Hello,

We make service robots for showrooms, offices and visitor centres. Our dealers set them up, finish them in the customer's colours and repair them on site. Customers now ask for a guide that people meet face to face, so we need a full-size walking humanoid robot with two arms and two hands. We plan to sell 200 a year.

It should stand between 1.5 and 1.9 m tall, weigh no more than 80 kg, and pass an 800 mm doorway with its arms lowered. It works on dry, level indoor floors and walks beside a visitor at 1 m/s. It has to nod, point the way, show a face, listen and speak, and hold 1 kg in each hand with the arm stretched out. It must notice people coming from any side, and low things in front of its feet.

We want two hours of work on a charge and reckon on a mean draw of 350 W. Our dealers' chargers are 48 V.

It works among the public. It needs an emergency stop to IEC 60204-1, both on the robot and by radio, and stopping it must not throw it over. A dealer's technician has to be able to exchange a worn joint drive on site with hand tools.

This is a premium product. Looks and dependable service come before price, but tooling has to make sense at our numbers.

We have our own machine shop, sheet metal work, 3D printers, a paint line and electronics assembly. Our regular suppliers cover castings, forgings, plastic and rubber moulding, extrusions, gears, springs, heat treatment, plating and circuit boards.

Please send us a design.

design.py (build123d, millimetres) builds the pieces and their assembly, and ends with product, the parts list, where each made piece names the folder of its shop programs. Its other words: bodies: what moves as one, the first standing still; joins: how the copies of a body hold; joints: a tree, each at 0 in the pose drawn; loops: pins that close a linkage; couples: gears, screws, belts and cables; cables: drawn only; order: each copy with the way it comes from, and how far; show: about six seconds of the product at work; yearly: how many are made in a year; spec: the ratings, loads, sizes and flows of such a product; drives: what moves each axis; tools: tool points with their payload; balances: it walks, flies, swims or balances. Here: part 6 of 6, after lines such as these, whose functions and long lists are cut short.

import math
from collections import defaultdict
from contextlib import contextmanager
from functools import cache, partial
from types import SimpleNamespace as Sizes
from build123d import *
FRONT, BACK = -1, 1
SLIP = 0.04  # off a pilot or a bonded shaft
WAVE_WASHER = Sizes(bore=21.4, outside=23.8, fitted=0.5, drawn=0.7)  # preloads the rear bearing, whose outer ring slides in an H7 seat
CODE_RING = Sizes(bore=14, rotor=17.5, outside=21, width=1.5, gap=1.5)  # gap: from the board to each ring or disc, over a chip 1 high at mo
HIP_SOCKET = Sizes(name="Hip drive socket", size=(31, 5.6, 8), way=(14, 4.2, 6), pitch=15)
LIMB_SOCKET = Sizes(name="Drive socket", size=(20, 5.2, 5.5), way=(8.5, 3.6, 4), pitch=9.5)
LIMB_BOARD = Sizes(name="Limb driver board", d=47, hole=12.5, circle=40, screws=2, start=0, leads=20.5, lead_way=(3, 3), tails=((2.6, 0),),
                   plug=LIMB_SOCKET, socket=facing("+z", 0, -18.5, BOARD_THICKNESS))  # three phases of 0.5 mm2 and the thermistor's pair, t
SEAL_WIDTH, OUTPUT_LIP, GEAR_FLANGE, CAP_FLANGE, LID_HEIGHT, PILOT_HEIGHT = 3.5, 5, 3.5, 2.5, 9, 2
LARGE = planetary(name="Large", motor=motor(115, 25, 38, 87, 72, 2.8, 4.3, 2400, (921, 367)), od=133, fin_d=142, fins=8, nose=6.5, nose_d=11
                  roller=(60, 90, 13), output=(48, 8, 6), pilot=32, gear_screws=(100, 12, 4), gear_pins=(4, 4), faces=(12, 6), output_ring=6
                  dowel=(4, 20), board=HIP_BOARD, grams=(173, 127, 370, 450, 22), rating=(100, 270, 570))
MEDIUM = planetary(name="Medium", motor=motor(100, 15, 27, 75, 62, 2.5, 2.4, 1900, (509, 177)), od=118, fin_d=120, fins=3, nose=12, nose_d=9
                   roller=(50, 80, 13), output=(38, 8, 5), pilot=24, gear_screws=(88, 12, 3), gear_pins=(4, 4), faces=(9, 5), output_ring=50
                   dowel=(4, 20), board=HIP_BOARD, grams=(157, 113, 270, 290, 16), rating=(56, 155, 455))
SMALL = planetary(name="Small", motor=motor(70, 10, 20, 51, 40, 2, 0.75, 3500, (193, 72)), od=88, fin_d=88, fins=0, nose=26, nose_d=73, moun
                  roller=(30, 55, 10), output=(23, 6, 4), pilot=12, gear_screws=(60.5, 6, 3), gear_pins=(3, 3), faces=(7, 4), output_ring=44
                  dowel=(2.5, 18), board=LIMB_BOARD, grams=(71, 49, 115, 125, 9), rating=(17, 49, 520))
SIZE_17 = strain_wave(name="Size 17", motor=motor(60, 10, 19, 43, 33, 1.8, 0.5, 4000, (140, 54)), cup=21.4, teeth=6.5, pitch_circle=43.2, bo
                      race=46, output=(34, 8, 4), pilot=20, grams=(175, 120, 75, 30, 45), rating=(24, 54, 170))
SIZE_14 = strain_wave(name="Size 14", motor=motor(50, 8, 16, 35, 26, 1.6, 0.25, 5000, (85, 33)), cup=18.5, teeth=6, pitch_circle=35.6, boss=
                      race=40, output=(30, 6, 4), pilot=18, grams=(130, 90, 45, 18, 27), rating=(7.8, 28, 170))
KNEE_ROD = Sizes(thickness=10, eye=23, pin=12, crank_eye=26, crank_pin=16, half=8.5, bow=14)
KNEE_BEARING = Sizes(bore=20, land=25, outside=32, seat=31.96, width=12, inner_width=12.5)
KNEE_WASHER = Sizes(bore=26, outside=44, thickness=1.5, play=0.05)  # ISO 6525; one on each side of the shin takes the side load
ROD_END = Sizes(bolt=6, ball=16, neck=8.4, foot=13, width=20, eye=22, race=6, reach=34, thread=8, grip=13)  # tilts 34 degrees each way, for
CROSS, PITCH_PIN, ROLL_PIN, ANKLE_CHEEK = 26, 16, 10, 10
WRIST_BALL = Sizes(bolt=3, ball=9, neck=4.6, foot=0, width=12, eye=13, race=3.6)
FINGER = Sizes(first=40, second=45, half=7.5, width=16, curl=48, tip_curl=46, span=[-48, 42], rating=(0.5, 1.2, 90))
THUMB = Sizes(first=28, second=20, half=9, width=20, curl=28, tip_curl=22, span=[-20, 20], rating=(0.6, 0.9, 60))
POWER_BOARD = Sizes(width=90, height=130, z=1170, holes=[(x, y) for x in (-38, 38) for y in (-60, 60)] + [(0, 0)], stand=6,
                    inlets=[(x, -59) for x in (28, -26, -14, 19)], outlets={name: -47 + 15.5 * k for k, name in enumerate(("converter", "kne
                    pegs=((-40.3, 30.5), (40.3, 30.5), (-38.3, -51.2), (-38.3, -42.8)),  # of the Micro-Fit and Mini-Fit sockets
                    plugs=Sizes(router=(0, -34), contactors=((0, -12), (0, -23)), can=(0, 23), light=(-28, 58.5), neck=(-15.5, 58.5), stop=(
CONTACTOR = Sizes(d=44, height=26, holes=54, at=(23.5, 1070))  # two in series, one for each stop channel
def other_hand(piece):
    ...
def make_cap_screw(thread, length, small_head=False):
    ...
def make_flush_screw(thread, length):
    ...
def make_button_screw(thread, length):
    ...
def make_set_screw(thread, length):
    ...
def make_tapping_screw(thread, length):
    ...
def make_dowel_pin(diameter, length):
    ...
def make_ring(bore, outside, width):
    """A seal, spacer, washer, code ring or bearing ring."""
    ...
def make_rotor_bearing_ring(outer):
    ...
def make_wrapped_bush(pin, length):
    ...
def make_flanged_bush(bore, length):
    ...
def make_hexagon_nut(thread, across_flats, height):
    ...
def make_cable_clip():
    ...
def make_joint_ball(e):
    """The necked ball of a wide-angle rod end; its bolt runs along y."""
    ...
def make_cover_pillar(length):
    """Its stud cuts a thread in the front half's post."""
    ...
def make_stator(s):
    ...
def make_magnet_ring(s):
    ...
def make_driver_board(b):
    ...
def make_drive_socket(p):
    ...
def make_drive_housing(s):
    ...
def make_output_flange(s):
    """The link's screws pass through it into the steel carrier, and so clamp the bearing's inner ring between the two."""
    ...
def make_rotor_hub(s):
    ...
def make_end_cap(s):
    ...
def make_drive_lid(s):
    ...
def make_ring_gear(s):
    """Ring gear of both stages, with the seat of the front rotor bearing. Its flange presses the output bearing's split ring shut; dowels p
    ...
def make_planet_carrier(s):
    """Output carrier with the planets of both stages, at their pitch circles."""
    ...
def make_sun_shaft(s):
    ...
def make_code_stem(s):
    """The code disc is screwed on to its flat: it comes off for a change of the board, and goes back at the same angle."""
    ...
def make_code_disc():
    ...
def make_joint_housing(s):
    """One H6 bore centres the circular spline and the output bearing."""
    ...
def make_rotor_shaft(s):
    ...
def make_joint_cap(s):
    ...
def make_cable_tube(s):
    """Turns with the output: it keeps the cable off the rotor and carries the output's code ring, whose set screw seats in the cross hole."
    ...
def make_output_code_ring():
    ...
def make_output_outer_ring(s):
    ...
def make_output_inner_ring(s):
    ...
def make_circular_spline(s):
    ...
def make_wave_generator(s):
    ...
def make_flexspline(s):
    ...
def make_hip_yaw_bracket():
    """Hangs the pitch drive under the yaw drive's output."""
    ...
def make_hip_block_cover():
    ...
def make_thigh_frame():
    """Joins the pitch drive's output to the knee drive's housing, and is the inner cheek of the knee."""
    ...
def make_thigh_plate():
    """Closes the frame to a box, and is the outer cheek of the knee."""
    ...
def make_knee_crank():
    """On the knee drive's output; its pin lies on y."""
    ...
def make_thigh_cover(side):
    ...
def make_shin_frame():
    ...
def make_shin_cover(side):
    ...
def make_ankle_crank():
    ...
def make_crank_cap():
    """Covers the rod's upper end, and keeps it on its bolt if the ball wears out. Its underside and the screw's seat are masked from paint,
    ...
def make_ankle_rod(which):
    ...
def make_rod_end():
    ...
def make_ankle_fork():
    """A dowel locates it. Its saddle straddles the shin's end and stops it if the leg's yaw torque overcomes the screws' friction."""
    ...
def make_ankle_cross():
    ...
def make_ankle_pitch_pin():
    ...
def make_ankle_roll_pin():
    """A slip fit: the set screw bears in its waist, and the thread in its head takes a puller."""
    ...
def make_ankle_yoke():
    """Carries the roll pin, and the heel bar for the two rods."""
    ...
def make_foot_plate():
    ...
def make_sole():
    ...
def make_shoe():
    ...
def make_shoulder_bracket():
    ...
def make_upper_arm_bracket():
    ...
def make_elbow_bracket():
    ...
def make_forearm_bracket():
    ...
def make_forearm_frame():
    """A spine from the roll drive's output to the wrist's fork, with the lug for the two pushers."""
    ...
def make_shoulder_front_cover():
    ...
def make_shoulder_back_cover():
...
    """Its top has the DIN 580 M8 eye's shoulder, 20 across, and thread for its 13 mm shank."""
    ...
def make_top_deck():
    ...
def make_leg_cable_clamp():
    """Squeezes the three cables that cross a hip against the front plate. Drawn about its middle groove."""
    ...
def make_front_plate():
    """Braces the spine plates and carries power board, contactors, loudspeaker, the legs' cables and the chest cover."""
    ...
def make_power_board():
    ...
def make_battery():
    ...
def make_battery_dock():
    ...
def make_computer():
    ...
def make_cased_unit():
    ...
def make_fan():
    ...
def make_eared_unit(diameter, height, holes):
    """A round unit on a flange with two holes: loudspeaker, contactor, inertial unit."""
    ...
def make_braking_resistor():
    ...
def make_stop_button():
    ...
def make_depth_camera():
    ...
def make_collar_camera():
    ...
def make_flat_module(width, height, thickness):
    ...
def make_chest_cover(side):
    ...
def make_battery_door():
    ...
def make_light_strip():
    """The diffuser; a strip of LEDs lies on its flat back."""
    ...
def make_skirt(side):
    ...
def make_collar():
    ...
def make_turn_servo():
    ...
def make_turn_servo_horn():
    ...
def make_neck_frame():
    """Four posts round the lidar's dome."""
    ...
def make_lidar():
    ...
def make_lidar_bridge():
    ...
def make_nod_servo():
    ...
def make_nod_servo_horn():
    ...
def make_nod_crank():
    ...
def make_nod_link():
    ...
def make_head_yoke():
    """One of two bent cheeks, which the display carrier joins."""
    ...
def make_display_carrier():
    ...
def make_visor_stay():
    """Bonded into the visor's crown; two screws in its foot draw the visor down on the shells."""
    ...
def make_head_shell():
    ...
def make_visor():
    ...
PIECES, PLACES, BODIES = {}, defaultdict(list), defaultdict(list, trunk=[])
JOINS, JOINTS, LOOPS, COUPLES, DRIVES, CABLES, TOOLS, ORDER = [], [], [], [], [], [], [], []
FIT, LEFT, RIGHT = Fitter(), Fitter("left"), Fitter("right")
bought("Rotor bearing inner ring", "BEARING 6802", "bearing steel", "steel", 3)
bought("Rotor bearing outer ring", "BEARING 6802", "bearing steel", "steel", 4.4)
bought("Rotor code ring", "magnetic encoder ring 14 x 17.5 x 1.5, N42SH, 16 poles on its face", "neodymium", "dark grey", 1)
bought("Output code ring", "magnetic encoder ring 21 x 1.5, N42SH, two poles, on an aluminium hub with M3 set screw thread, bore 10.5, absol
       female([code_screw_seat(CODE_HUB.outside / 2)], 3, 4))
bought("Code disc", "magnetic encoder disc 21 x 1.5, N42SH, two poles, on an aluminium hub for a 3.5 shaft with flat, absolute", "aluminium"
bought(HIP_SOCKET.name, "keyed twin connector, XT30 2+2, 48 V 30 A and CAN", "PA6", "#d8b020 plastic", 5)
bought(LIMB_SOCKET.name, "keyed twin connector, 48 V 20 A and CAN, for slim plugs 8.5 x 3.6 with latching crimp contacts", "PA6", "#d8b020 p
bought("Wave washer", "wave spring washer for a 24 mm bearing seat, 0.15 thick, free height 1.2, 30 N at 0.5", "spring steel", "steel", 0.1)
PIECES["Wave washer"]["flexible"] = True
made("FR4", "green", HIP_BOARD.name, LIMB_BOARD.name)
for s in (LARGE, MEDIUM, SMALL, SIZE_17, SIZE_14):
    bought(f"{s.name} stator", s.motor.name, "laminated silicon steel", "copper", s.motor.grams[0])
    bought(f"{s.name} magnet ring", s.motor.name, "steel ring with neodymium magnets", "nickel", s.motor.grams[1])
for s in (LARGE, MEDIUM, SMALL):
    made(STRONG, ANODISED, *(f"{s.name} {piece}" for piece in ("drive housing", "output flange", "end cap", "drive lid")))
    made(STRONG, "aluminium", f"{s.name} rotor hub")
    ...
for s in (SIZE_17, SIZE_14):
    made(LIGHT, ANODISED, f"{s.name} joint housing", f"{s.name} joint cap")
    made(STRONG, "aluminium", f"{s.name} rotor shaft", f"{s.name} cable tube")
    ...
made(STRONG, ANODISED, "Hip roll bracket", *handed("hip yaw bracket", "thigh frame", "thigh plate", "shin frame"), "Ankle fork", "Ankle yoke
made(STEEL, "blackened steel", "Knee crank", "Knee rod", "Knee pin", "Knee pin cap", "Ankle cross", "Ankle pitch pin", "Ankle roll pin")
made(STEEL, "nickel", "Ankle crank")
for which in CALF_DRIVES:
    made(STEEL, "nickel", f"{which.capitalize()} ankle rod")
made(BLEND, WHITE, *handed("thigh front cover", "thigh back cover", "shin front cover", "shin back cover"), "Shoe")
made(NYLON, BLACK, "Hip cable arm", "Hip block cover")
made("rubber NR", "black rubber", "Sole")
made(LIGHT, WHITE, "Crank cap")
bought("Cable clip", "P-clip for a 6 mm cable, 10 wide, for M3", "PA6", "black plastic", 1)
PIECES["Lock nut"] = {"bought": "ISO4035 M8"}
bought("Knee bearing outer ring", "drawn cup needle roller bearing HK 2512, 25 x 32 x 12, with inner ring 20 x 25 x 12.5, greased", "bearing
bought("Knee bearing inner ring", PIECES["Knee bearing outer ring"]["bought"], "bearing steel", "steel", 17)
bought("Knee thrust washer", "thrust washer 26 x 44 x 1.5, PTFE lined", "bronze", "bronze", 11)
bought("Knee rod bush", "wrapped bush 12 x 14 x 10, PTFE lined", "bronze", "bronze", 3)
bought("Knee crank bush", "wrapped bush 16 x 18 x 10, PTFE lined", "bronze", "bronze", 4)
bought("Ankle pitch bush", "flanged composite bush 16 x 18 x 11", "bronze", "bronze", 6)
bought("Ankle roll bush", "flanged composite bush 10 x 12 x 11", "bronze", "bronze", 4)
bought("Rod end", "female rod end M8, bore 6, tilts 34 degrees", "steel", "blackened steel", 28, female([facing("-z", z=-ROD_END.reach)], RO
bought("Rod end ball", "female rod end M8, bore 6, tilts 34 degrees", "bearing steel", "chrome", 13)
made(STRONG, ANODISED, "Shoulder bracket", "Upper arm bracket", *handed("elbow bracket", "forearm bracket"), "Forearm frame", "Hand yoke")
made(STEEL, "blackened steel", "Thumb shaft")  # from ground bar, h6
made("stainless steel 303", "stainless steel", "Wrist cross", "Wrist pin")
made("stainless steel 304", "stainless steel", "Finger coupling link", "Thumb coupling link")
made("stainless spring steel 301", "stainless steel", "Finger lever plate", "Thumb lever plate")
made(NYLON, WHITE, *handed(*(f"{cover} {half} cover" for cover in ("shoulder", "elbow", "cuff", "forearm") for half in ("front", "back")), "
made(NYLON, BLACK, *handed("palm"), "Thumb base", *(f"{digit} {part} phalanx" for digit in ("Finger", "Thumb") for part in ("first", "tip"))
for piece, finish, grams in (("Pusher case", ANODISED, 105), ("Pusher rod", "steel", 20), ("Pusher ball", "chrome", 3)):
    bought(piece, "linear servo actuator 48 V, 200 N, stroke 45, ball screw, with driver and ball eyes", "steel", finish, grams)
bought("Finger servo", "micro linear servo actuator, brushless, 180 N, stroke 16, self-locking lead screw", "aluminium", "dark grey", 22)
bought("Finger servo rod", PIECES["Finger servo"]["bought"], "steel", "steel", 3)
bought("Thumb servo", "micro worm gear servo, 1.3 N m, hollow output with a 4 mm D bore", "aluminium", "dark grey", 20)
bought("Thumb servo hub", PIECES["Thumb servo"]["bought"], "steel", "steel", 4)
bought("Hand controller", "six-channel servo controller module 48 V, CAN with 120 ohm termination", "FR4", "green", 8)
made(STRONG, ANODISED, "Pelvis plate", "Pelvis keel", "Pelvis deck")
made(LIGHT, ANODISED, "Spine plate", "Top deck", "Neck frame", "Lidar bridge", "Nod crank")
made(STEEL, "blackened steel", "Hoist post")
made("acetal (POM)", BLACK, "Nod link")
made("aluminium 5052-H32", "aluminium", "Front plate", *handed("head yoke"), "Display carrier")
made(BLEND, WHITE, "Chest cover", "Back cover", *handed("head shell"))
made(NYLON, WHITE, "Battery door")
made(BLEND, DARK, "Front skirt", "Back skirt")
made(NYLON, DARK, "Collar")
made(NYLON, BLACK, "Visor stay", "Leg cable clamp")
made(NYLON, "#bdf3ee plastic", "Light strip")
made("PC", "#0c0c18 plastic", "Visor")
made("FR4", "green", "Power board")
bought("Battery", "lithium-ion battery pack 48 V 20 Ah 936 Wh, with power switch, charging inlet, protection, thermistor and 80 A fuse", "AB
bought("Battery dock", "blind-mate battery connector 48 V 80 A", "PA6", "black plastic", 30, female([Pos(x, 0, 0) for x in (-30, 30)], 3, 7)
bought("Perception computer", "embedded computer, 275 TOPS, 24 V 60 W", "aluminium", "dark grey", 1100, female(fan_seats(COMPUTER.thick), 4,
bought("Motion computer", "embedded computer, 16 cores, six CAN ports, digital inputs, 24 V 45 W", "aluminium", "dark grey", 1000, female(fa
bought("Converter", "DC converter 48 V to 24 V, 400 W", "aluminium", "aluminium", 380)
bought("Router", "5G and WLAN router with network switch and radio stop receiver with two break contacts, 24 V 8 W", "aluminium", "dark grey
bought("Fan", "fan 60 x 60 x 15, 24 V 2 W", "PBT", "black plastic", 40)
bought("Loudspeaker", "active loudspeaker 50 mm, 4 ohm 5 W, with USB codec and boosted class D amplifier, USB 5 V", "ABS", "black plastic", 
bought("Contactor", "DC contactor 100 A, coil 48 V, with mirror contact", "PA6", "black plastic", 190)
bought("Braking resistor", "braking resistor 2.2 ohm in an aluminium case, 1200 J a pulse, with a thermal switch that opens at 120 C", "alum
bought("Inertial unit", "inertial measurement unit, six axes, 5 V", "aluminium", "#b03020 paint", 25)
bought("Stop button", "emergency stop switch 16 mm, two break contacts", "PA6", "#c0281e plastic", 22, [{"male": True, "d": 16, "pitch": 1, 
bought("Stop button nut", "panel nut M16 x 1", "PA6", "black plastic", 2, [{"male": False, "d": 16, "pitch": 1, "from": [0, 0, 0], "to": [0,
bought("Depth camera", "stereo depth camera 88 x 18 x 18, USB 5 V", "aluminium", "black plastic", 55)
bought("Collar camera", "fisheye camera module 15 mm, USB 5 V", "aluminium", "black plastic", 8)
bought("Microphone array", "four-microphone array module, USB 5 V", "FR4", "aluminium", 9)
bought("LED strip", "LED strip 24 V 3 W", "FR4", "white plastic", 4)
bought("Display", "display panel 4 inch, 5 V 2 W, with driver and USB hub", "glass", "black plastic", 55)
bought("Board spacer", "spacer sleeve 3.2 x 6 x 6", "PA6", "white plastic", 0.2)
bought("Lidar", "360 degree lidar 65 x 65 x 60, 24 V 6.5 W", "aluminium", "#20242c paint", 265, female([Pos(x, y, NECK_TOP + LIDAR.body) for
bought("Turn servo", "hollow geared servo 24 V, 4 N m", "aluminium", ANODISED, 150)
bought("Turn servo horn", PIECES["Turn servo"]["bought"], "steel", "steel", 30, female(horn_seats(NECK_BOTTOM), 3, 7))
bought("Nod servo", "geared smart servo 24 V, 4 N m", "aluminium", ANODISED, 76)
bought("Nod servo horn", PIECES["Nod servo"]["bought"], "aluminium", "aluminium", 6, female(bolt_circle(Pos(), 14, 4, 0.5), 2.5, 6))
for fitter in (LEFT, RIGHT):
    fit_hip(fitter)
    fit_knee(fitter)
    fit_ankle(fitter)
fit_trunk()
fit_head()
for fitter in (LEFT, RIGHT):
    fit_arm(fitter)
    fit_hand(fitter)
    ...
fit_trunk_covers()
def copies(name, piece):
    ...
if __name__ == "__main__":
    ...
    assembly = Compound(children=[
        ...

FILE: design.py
        *copies("Knee crank", make_knee_crank()),  # Knee crank
        *copies("Ankle fork", make_ankle_fork()),  # Ankle fork
        *copies("Ankle cross", make_ankle_cross()),  # Ankle cross
        *copies("Ankle pitch pin", make_ankle_pitch_pin()),  # Ankle pitch pin
        *copies("Foot plate", make_foot_plate()),  # Foot plate
        *copies("Ankle yoke", make_ankle_yoke()),  # Ankle yoke
        *copies("Shoe", make_shoe()),  # Shoe
        *copies("Sole", make_sole()),  # Sole
        *copies("Ankle roll pin", make_ankle_roll_pin()),  # Ankle roll pin
        *copies("Small drive housing", make_drive_housing(SMALL)),  # Small drive housing
        *copies("Small output flange", make_output_flange(SMALL)),  # Small output flange
        *copies("Small rotor hub", make_rotor_hub(SMALL)),  # Small rotor hub
        *copies("Small end cap", make_end_cap(SMALL)),  # Small end cap
        *copies("Limb driver board", make_driver_board(LIMB_BOARD)),  # Limb driver board
        *copies("Small drive lid", make_drive_lid(SMALL)),  # Small drive lid
        *copies("Ankle crank", make_ankle_crank()),  # Ankle crank
        *copies("Upper ankle rod", make_ankle_rod("upper")),  # Upper ankle rod
        *copies("Crank cap", make_crank_cap()),  # Crank cap
        *copies("Lower ankle rod", make_ankle_rod("lower")),  # Lower ankle rod
        *copies("Right hip yaw bracket", other_hand(make_hip_yaw_bracket())),  # Right hip yaw bracket
        *copies("Right thigh frame", other_hand(make_thigh_frame())),  # Right thigh frame
        *copies("Right shin frame", other_hand(make_shin_frame())),  # Right shin frame
        *copies("Right thigh plate", other_hand(make_thigh_plate())),  # Right thigh plate
        *copies("Pelvis deck", make_pelvis_deck()),  # Pelvis deck
        *copies("Spine plate", make_spine_plate()),  # Spine plate
        *copies("Size 17 joint housing", make_joint_housing(SIZE_17)),  # Size 17 joint housing
        *copies("Size 17 rotor shaft", make_rotor_shaft(SIZE_17)),  # Size 17 rotor shaft
        *copies("Size 17 joint cap", make_joint_cap(SIZE_17)),  # Size 17 joint cap
        *copies("Size 17 cable tube", make_cable_tube(SIZE_17)),  # Size 17 cable tube
        *copies("Top deck", make_top_deck()),  # Top deck
        *copies("Hoist post", make_hoist_post()),  # Hoist post
        *copies("Cable clip", make_cable_clip()),  # Cable clip
        *copies("Leg cable clamp", make_leg_cable_clamp()),  # Leg cable clamp

        *copies("Front plate", make_front_plate()),  # Front plate
        *copies("Power board", make_power_board()),  # Power board
        *copies("Collar", make_collar()),  # Collar
        *copies("Neck frame", make_neck_frame()),  # Neck frame
        *copies("Lidar bridge", make_lidar_bridge()),  # Lidar bridge
        *copies("Nod crank", make_nod_crank()),  # Nod crank
        *copies("Nod link", make_nod_link()),  # Nod link
        *copies("Display carrier", make_display_carrier()),  # Display carrier
        *copies("Left head yoke", make_head_yoke()),  # Left head yoke
        *copies("Right head yoke", other_hand(make_head_yoke())),  # Right head yoke
        *copies("Left head shell", make_head_shell()),  # Left head shell
        *copies("Right head shell", other_hand(make_head_shell())),  # Right head shell
        *copies("Visor stay", make_visor_stay()),  # Visor stay
        *copies("Visor", make_visor()),  # Visor
        *copies("Shoulder bracket", make_shoulder_bracket()),  # Shoulder bracket
        *copies("Upper arm bracket", make_upper_arm_bracket()),  # Upper arm bracket
        *copies("Size 14 joint housing", make_joint_housing(SIZE_14)),  # Size 14 joint housing
        *copies("Size 14 rotor shaft", make_rotor_shaft(SIZE_14)),  # Size 14 rotor shaft
        *copies("Size 14 joint cap", make_joint_cap(SIZE_14)),  # Size 14 joint cap
        *copies("Size 14 cable tube", make_cable_tube(SIZE_14)),  # Size 14 cable tube
        *copies("Left elbow bracket", make_elbow_bracket()),  # Left elbow bracket
        *copies("Left forearm bracket", make_forearm_bracket()),  # Left forearm bracket
        *copies("Forearm frame", make_forearm_frame()),  # Forearm frame
        *copies("Wrist cross", make_wrist_cross()),  # Wrist cross
        *copies("Wrist pin", make_wrist_pin()),  # Wrist pin
        *copies("Left palm", make_palm()),  # Left palm
        *copies("Thumb base", make_thumb_base()),  # Thumb base
        *copies("Thumb first phalanx", make_first_phalanx(THUMB)),  # Thumb first phalanx
        *copies("Thumb tip phalanx", make_tip_phalanx(THUMB)),  # Thumb tip phalanx
        *copies("Thumb coupling link", make_coupling_link(THUMB)),  # Thumb coupling link
        *copies("Thumb shaft", make_thumb_shaft()),  # Thumb shaft
        *copies("Knuckle block", make_knuckle_block()),  # Knuckle block
        *copies("Finger first phalanx", make_first_phalanx(FINGER)),  # Finger first phalanx
        *copies("Finger tip phalanx", make_tip_phalanx(FINGER)),  # Finger tip phalanx
        *copies("Finger coupling link", make_coupling_link(FINGER)),  # Finger coupling link
        *copies("Finger lever plate", make_lever_plate(FINGER)),  # Finger lever plate
        *copies("Thumb lever plate", make_lever_plate(THUMB)),  # Thumb lever plate
        *copies("Left hand back", make_hand_back()),  # Left hand back
        *copies("Hand yoke", make_hand_yoke()),  # Hand yoke
        *copies("Left forearm back cover", make_forearm_back_cover()),  # Left forearm back cover
        *copies("Left forearm front cover", make_forearm_front_cover()),  # Left forearm front cover
        *copies("Left elbow back cover", make_elbow_back_cover()),  # Left elbow back cover
        *copies("Left elbow front cover", make_elbow_front_cover()),  # Left elbow front cover
        *copies("Left cuff back cover", make_cuff_back_cover()),  # Left cuff back cover
        *copies("Left cuff front cover", make_cuff_front_cover()),  # Left cuff front cover
        *copies("Left shoulder back cover", make_shoulder_back_cover()),  # Left shoulder back cover
        *copies("Left shoulder front cover", make_shoulder_front_cover()),  # Left shoulder front cover
        *copies("Left shoulder cap", make_shoulder_cap()),  # Left shoulder cap
        *copies("Left shin back cover", make_shin_cover(BACK)),  # Left shin back cover
        *copies("Left shin front cover", make_shin_cover(FRONT)),  # Left shin front cover
        *copies("Left thigh back cover", make_thigh_cover(BACK)),  # Left thigh back cover
        *copies("Left thigh front cover", make_thigh_cover(FRONT)),  # Left thigh front cover
        *copies("Right elbow bracket", other_hand(make_elbow_bracket())),  # Right elbow bracket
        *copies("Right forearm bracket", other_hand(make_forearm_bracket())),  # Right forearm bracket
        *copies("Right palm", other_hand(make_palm())),  # Right palm
        *copies("Right hand back", other_hand(make_hand_back())),  # Right hand back
        *copies("Right forearm back cover", other_hand(make_forearm_back_cover())),  # Right forearm back cover
        *copies("Right forearm front cover", other_hand(make_forearm_front_cover())),  # Right forearm front cover
        *copies("Right elbow back cover", other_hand(make_elbow_back_cover())),  # Right elbow back cover
        *copies("Right elbow front cover", other_hand(make_elbow_front_cover())),  # Right elbow front cover
        *copies("Right cuff back cover", other_hand(make_cuff_back_cover())),  # Right cuff back cover
        *copies("Right cuff front cover", other_hand(make_cuff_front_cover())),  # Right cuff front cover
        *copies("Right shoulder back cover", other_hand(make_shoulder_back_cover())),  # Right shoulder back cover
        *copies("Right shoulder front cover", other_hand(make_shoulder_front_cover())),  # Right shoulder front cover
        *copies("Right shoulder cap", other_hand(make_shoulder_cap())),  # Right shoulder cap
        *copies("Right shin back cover", other_hand(make_shin_cover(BACK))),  # Right shin back cover
        *copies("Right shin front cover", other_hand(make_shin_cover(FRONT))),  # Right shin front cover
        *copies("Right thigh back cover", other_hand(make_thigh_cover(BACK))),  # Right thigh back cover
        *copies("Right thigh front cover", other_hand(make_thigh_cover(FRONT))),  # Right thigh front cover
        *copies("Back skirt", make_skirt(BACK)),  # Back skirt
        *copies("Front skirt", make_skirt(FRONT)),  # Front skirt
        *copies("Back cover", make_chest_cover(BACK)),  # Back cover
        *copies("Chest cover", make_chest_cover(FRONT)),  # Chest cover
        *copies("Light strip", make_light_strip()),  # Light strip
        *copies("Battery door", make_battery_door()),  # Battery door
        *copies("Medium roller outer ring", make_ring(MEDIUM.race + 0.1, *MEDIUM.roller[1:])),  # Medium roller outer ring
        *copies("Medium roller inner ring", make_ring(MEDIUM.roller[0], MEDIUM.race, MEDIUM.roller[2])),  # Medium roller inner ring
        *copies("Medium planet carrier", make_planet_carrier(MEDIUM)),  # Medium planet carrier
        *copies("Medium lip seal", make_ring(MEDIUM.roller[0] + 8, MEDIUM.roller[0] + 18, SEAL_WIDTH)),  # Medium lip seal
        *copies("Medium ring gear", make_ring_gear(MEDIUM)),  # Medium ring gear
        *copies("Medium stator", make_stator(MEDIUM)),  # Medium stator
        *copies("Medium sun shaft", make_sun_shaft(MEDIUM)),  # Medium sun shaft
        *copies("Medium magnet ring", make_magnet_ring(MEDIUM)),  # Medium magnet ring
        *copies("Rotor bearing outer ring", make_rotor_bearing_ring(outer=True)),  # Rotor bearing outer ring
        *copies("Rotor bearing inner ring", make_rotor_bearing_ring(outer=False)),  # Rotor bearing inner ring
        *copies("Rotor code ring", make_ring(CODE_RING.bore, CODE_RING.rotor, CODE_RING.width)),  # Rotor code ring
        *copies("Drive socket", make_drive_socket(LIMB_SOCKET)),  # Drive socket
        *copies("Hip drive socket", make_drive_socket(HIP_SOCKET)),  # Hip drive socket
        *copies("Wave washer", make_ring(WAVE_WASHER.bore, WAVE_WASHER.outside, WAVE_WASHER.drawn)),  # Wave washer
        *copies("Hip block cover", make_hip_block_cover()),  # Hip block cover
        *copies("Medium code stem", make_code_stem(MEDIUM)),  # Medium code stem
        *copies("Large roller outer ring", make_ring(LARGE.race + 0.1, *LARGE.roller[1:])),  # Large roller outer ring
        *copies("Large roller inner ring", make_ring(LARGE.roller[0], LARGE.race, LARGE.roller[2])),  # Large roller inner ring
        *copies("Large planet carrier", make_planet_carrier(LARGE)),  # Large planet carrier
        *copies("Large lip seal", make_ring(LARGE.roller[0] + 8, LARGE.roller[0] + 18, SEAL_WIDTH)),  # Large lip seal
        *copies("Large ring gear", make_ring_gear(LARGE)),  # Large ring gear
        *copies("Large stator", make_stator(LARGE)),  # Large stator
        *copies("Large sun shaft", make_sun_shaft(LARGE)),  # Large sun shaft
        *copies("Large magnet ring", make_magnet_ring(LARGE)),  # Large magnet ring
        *copies("Large code stem", make_code_stem(LARGE)),  # Large code stem
        *copies("Knee bearing outer ring", make_ring(KNEE_BEARING.land + SLIP, KNEE_BEARING.outside, KNEE_BEARING.width)),  # Knee bearing outer ring
        *copies("Knee bearing inner ring", make_ring(KNEE_BEARING.bore, KNEE_BEARING.land, KNEE_BEARING.inner_width)),  # Knee bearing inner ring
        *copies("Knee thrust washer", make_ring(KNEE_WASHER.bore, KNEE_WASHER.outside, KNEE_WASHER.thickness)),  # Knee thrust washer
        *copies("Knee rod bush", make_wrapped_bush(KNEE_ROD.pin, KNEE_ROD.thickness)),  # Knee rod bush
        *copies("Knee crank bush", make_wrapped_bush(KNEE_ROD.crank_pin, KNEE_ROD.thickness)),  # Knee crank bush
        *copies("Ankle pitch bush", make_flanged_bush(PITCH_PIN, ANKLE_CHEEK + 1)),  # Ankle pitch bush
        *copies("Ankle roll bush", make_flanged_bush(ROLL_PIN, ANKLE_CHEEK + 1)),  # Ankle roll bush
        *copies("Small roller outer ring", make_ring(SMALL.race + 0.1, *SMALL.roller[1:])),  # Small roller outer ring
        *copies("Small roller inner ring", make_ring(SMALL.roller[0], SMALL.race, SMALL.roller[2])),  # Small roller inner ring
        *copies("Small planet carrier", make_planet_carrier(SMALL)),  # Small planet carrier
        *copies("Small lip seal", make_ring(SMALL.roller[0] + 8, SMALL.roller[0] + 18, SEAL_WIDTH)),  # Small lip seal
        *copies("Small ring gear", make_ring_gear(SMALL)),  # Small ring gear
        *copies("Small stator", make_stator(SMALL)),  # Small stator
        *copies("Small sun shaft", make_sun_shaft(SMALL)),  # Small sun shaft
        *copies("Small magnet ring", make_magnet_ring(SMALL)),  # Small magnet ring
        *copies("Small code stem", make_code_stem(SMALL)),  # Small code stem
        *copies("Lock nut", make_hexagon_nut(8, 13, 4)),  # Lock nut
        *copies("Rod end", make_rod_end()),  # Rod end
        *copies("Rod end ball", make_joint_ball(ROD_END)),  # Rod end ball
        *copies("Inertial unit", make_eared_unit(21, 12, 28)),  # Inertial unit
        *copies("Size 17 stator", make_stator(SIZE_17)),  # Size 17 stator
        *copies("Size 17 magnet ring", make_magnet_ring(SIZE_17)),  # Size 17 magnet ring
        *copies("Size 17 circular spline", make_circular_spline(SIZE_17)),  # Size 17 circular spline
        *copies("Size 17 wave generator", make_wave_generator(SIZE_17)),  # Size 17 wave generator
        *copies("Size 17 output outer ring", make_output_outer_ring(SIZE_17)),  # Size 17 output outer ring
        *copies("Size 17 output inner ring", make_output_inner_ring(SIZE_17)),  # Size 17 output inner ring
        *copies("Size 17 flexspline", make_flexspline(SIZE_17)),  # Size 17 flexspline
        *copies("Output code ring", make_output_code_ring()),  # Output code ring
        *copies("Code disc", make_code_disc()),  # Code disc
        *copies("Size 17 cup screw", make_cap_screw(*SIZE_17.boss_screw, small_head=True)),  # Size 17 cup screw
        *copies("Size 14 cup screw", make_cap_screw(*SIZE_14.boss_screw, small_head=True)),  # Size 14 cup screw
        *copies("Perception computer", make_computer()),  # Perception computer
        *copies("Router", make_cased_unit()),  # Router
        *copies("Fan", make_fan()),  # Fan
        *copies("Motion computer", make_computer()),  # Motion computer
        *copies("Converter", make_cased_unit()),  # Converter
        *copies("Battery dock", make_battery_dock()),  # Battery dock
        *copies("Board spacer", make_ring(3.2, 6, POWER_BOARD.stand)),  # Board spacer
        *copies("Loudspeaker", make_eared_unit(50, 22, 60)),  # Loudspeaker
        *copies("Contactor", make_eared_unit(CONTACTOR.d, CONTACTOR.height, CONTACTOR.holes)),  # Contactor
        *copies("Braking resistor", make_braking_resistor()),  # Braking resistor
        *copies("Cover pillar 30", make_cover_pillar(30)),  # Cover pillar 30
        *copies("Cover pillar 70", make_cover_pillar(70)),  # Cover pillar 70
        *copies("Cover pillar 120", make_cover_pillar(120)),  # Cover pillar 120
        *copies("Turn servo", make_turn_servo()),  # Turn servo
        *copies("Turn servo horn", make_turn_servo_horn()),  # Turn servo horn
        *copies("Collar camera", make_collar_camera()),  # Collar camera
        *copies("Lidar", make_lidar()),  # Lidar
        *copies("Nod servo", make_nod_servo()),  # Nod servo
        *copies("Nod servo horn", make_nod_servo_horn()),  # Nod servo horn
        *copies("Display", make_flat_module(100, 56, 16)),  # Display
        *copies("Depth camera", make_depth_camera()),  # Depth camera
        *copies("Size 14 stator", make_stator(SIZE_14)),  # Size 14 stator
        *copies("Size 14 magnet ring", make_magnet_ring(SIZE_14)),  # Size 14 magnet ring
        *copies("Size 14 circular spline", make_circular_spline(SIZE_14)),  # Size 14 circular spline
        *copies("Size 14 wave generator", make_wave_generator(SIZE_14)),  # Size 14 wave generator
        *copies("Size 14 output outer ring", make_output_outer_ring(SIZE_14)),  # Size 14 output outer ring
        *copies("Size 14 output inner ring", make_output_inner_ring(SIZE_14)),  # Size 14 output inner ring
        *copies("Size 14 flexspline", make_flexspline(SIZE_14)),  # Size 14 flexspline
        *copies("Thumb servo", make_thumb_servo()),  # Thumb servo
        *copies("Thumb servo hub", make_thumb_servo_hub()),  # Thumb servo hub
        *copies("Finger servo", make_finger_servo()),  # Finger servo
        *copies("Finger servo rod", make_finger_servo_rod()),  # Finger servo rod
        *copies("Hand controller", make_hand_controller()),  # Hand controller
        *copies("Pusher case", make_pusher_case()),  # Pusher case
        *copies("Pusher rod", make_pusher_rod()),  # Pusher rod
        *copies("Pusher ball", make_joint_ball(WRIST_BALL)),  # Pusher ball
        *copies("Microphone array", make_flat_module(116, 12, 3)),  # Microphone array
        *copies("Stop button", make_stop_button()),  # Stop button
        *copies("Stop button nut", make_hexagon_nut(16, 20, 4)),  # Stop button nut
        *copies("LED strip", make_flat_module(120, 8, 2)),  # LED strip
        *copies("Battery", make_battery()),  # Battery
        *copies("Button screw 6x30", make_button_screw(6, 30)),  # Button screw 6x30
        *copies("Cap screw 2.5x30", make_cap_screw(2.5, 30)),  # Cap screw 2.5x30
        *copies("Cap screw 2.5x6", make_cap_screw(2.5, 6)),  # Cap screw 2.5x6
        *copies("Cap screw 2.5x8", make_cap_screw(2.5, 8)),  # Cap screw 2.5x8
        *copies("Cap screw 2x6", make_cap_screw(2, 6)),  # Cap screw 2x6
        *copies("Cap screw 3x12", make_cap_screw(3, 12)),  # Cap screw 3x12
        *copies("Cap screw 3x16", make_cap_screw(3, 16)),  # Cap screw 3x16
        *copies("Cap screw 3x18", make_cap_screw(3, 18)),  # Cap screw 3x18
        *copies("Cap screw 3x25", make_cap_screw(3, 25)),  # Cap screw 3x25
        *copies("Cap screw 3x30", make_cap_screw(3, 30)),  # Cap screw 3x30
        *copies("Cap screw 3x50", make_cap_screw(3, 50)),  # Cap screw 3x50
        *copies("Cap screw 3x6", make_cap_screw(3, 6)),  # Cap screw 3x6
        *copies("Cap screw 3x8", make_cap_screw(3, 8)),  # Cap screw 3x8
        *copies("Cap screw 4x10", make_cap_screw(4, 10)),  # Cap screw 4x10
        *copies("Cap screw 4x12", make_cap_screw(4, 12)),  # Cap screw 4x12
        *copies("Cap screw 4x20", make_cap_screw(4, 20)),  # Cap screw 4x20
        *copies("Cap screw 4x25", make_cap_screw(4, 25)),  # Cap screw 4x25
        *copies("Cap screw 4x45", make_cap_screw(4, 45)),  # Cap screw 4x45
        *copies("Cap screw 5x14", make_cap_screw(5, 14)),  # Cap screw 5x14
        *copies("Cap screw 5x25", make_cap_screw(5, 25)),  # Cap screw 5x25
        *copies("Cap screw 5x35", make_cap_screw(5, 35)),  # Cap screw 5x35
        *copies("Cap screw 5x60", make_cap_screw(5, 60)),  # Cap screw 5x60
        *copies("Cap screw 6x20", make_cap_screw(6, 20)),  # Cap screw 6x20
        *copies("Dowel pin 12x24", make_dowel_pin(12, 24)),  # Dowel pin 12x24
        *copies("Dowel pin 2.5x18", make_dowel_pin(2.5, 18)),  # Dowel pin 2.5x18
        *copies("Dowel pin 2x12", make_dowel_pin(2, 12)),  # Dowel pin 2x12
        *copies("Dowel pin 2x8", make_dowel_pin(2, 8)),  # Dowel pin 2x8
        *copies("Dowel pin 3x10", make_dowel_pin(3, 10)),  # Dowel pin 3x10
        *copies("Dowel pin 3x16", make_dowel_pin(3, 16)),  # Dowel pin 3x16
        *copies("Dowel pin 3x20", make_dowel_pin(3, 20)),  # Dowel pin 3x20
        *copies("Dowel pin 3x5", make_dowel_pin(3, 5)),  # Dowel pin 3x5
        *copies("Dowel pin 3x8", make_dowel_pin(3, 8)),  # Dowel pin 3x8
        *copies("Dowel pin 4x10", make_dowel_pin(4, 10)),  # Dowel pin 4x10
        *copies("Dowel pin 4x20", make_dowel_pin(4, 20)),  # Dowel pin 4x20
        *copies("Dowel pin 4x22", make_dowel_pin(4, 22)),  # Dowel pin 4x22
        *copies("Dowel pin 5x12", make_dowel_pin(5, 12)),  # Dowel pin 5x12
        *copies("Dowel pin 6x12", make_dowel_pin(6, 12)),  # Dowel pin 6x12
        *copies("Flush screw 3x10", make_flush_screw(3, 10)),  # Flush screw 3x10
        *copies("Flush screw 3x14", make_flush_screw(3, 14)),  # Flush screw 3x14
        *copies("Flush screw 3x16", make_flush_screw(3, 16)),  # Flush screw 3x16
        *copies("Flush screw 3x8", make_flush_screw(3, 8)),  # Flush screw 3x8
        *copies("Flush screw 4x10", make_flush_screw(4, 10)),  # Flush screw 4x10
        *copies("Flush screw 4x12", make_flush_screw(4, 12)),  # Flush screw 4x12
        *copies("Flush screw 4x16", make_flush_screw(4, 16)),  # Flush screw 4x16
        *copies("Flush screw 4x20", make_flush_screw(4, 20)),  # Flush screw 4x20
        *copies("Flush screw 5x16", make_flush_screw(5, 16)),  # Flush screw 5x16
        *copies("Flush screw 5x25", make_flush_screw(5, 25)),  # Flush screw 5x25
        *copies("Flush screw 6x16", make_flush_screw(6, 16)),  # Flush screw 6x16
        *copies("Flush screw 6x25", make_flush_screw(6, 25)),  # Flush screw 6x25
        *copies("Flush screw 8x20", make_flush_screw(8, 20)),  # Flush screw 8x20
        *copies("Set screw 3x4", make_set_screw(3, 4)),  # Set screw 3x4
        *copies("Set screw 6x16", make_set_screw(6, 16)),  # Set screw 6x16
        *copies("Tapping screw 2.2x9.5", make_tapping_screw(2.2, 9.5)),  # Tapping screw 2.2x9.5
        *copies("Tapping screw 2.9x13", make_tapping_screw(2.9, 13)),  # Tapping screw 2.9x13
        *copies("Tapping screw 2.9x9.5", make_tapping_screw(2.9, 9.5)),  # Tapping screw 2.9x9.5
    ])

def arm(side, *angles):
    return {f"{side} {joint}": angle for joint, angle in zip(ARM_AXES, angles or [0] * len(ARM_AXES))}


def stride(swinging, standing):
    return {f"{swinging} hip pitch": -30, f"{swinging} knee": 40, f"{swinging} ankle pitch": 12, f"{swinging} hip roll": 5, f"{swinging} hip yaw": -8, f"{swinging} ankle roll": 5,
            **{f"{standing} {joint}": 0 for joint in LEG_AXES}, f"{swinging} shoulder pitch": 18, f"{standing} shoulder pitch": -20, f"{swinging} elbow": 15, f"{standing} elbow": 38}


LEG_AXES = ("hip roll", "hip yaw", "hip pitch", "knee", "ankle pitch", "ankle roll")
ARM_AXES = ("shoulder pitch", "shoulder roll", "arm yaw", "elbow", "forearm roll", "wrist pitch", "wrist yaw")
SHOW = [
    (stride("left", "right"), 1),
    (stride("right", "left"), 1.1),
    ({**{f"right {joint}": 0 for joint in LEG_AXES}, **arm("left", -15, 5, -15, 45, -30, -10, 10), **arm("right", -15, 10, 0, 45)}, 1.1),
    ({"neck pitch": 18}, 0.6),
    ({"neck pitch": -8, "neck yaw": -35}, 0.8),
    ({**arm("right", -50, 45, -25, 20, 35, -10, 15), "right index finger": -40, "right thumb swing": 30}, 1.2),
]

product = {
    "name": "Full-size humanoid robot",
    "yearly": 200,
    "pieces": PIECES,
    "bodies": dict(BODIES),
    "joins": JOINS,
    "joints": JOINTS,
    "loops": LOOPS,
    "couples": COUPLES,
    "drives": DRIVES,
    "tools": TOOLS,
    "balances": True,
    # Rails
    #   48 V battery: pack with its 80 A fuse, through the dock and 10 mm2 cables to the power board and on to two contactors in series; a 15 A fuse feeds converter, pre-charge and stop circuit.
    #   48 V drives, 80 A peak: behind the contactors. Fused XT30 outlets on each side: knee 30 A, ankle 20 A, hip roll and yaw 30 A, hip pitch 30 A, arm 15 A.
    #     Braking current charges the pack; above 56 V a chopper on the power board turns up to 25 A into the braking resistor. A slow 6.3 A fuse parts at 660 J of the
    #     resistor's 1200, its thermal switch opens the first stop channel, and the supervisor drops the contactors if the chopper conducts unbidden.
    #   24 V, 16 A: converter, on one cable with a keyed six-pole plug. Fused outlets: computers 5 A each (Micro-Fit, so that no plug fits the other rail), neck servos 2 A,
    #     and lidar, router and LED strip 1 A each. 5 V, 3 A a port: the computers' USB.
    #   12 V and 3.3 V, 0.6 A each: made on every board for its gates, controller and encoders.
    # Drives (each cable carries 48 V and its limb's CAN pair. A driver limits what it takes from the rail, so it gives peak torque up to 40% of top speed)
    #   hip pitch, knee: a hip driver board (25 A from the rail, 57 A in the phases) and a 6 mm cable each; the knee's runs through the cable arm.
    #   hip roll, yaw: a hip driver board each, set to 12 A, chained on one 6 mm cable.
    #   shoulder pitch and roll (set to 3.5 A), arm yaw, elbow and forearm roll (2 A): a limb driver board each, 3.2 mm cable through the cable tubes; on to the
    #   two wrist pushers (own drivers, 0.5 A) and the hand controller (1 A), which drives five linear servos and the thumb servo.
    #   neck: turn and nod servos (own drivers), a lead each with 24 V and CAN from the power board's switched neck outlet.
    #   Each motor's phases and thermistor reach its board through the end cap; both encoders are chips on that board.
    # Stop (IEC 60204-1, category 1): two channels, each through a contact of the stop button and one of the router's radio receiver. When either opens, the drives lower
    #   the robot into a squat with its knees at 110 degrees, and 2 s later that channel's own timer drops its own contactor; the computers stay on. There are no brakes: the robot is then limp.
    #   It restarts only on a reset, after pre-charge, and only if both mirror contacts show open contactors: if one has welded, the other stays open.
    # CAN: four buses, each ended on the power board (the arms' also in the hand controllers); every board's controller runs from a quartz.
    # Motion computer: lead to the power board with the CAN pairs and both stop channels' own wires, inertial unit, its fan.
    # Perception computer: the lidar's data, head camera and display, collar and waist cameras, microphones, loudspeaker (USB, 1.3 A, with its own amplifier), router, its fan.
    "cables": CABLES,
    "order": ORDER,
    "show": [{"move": move, "seconds": seconds} for move, seconds in SHOW],
    "spec": {"size": [None, None, 1690], "grams": 69000, "volts": 48, "watts": 350, "run_hours": 2},
}
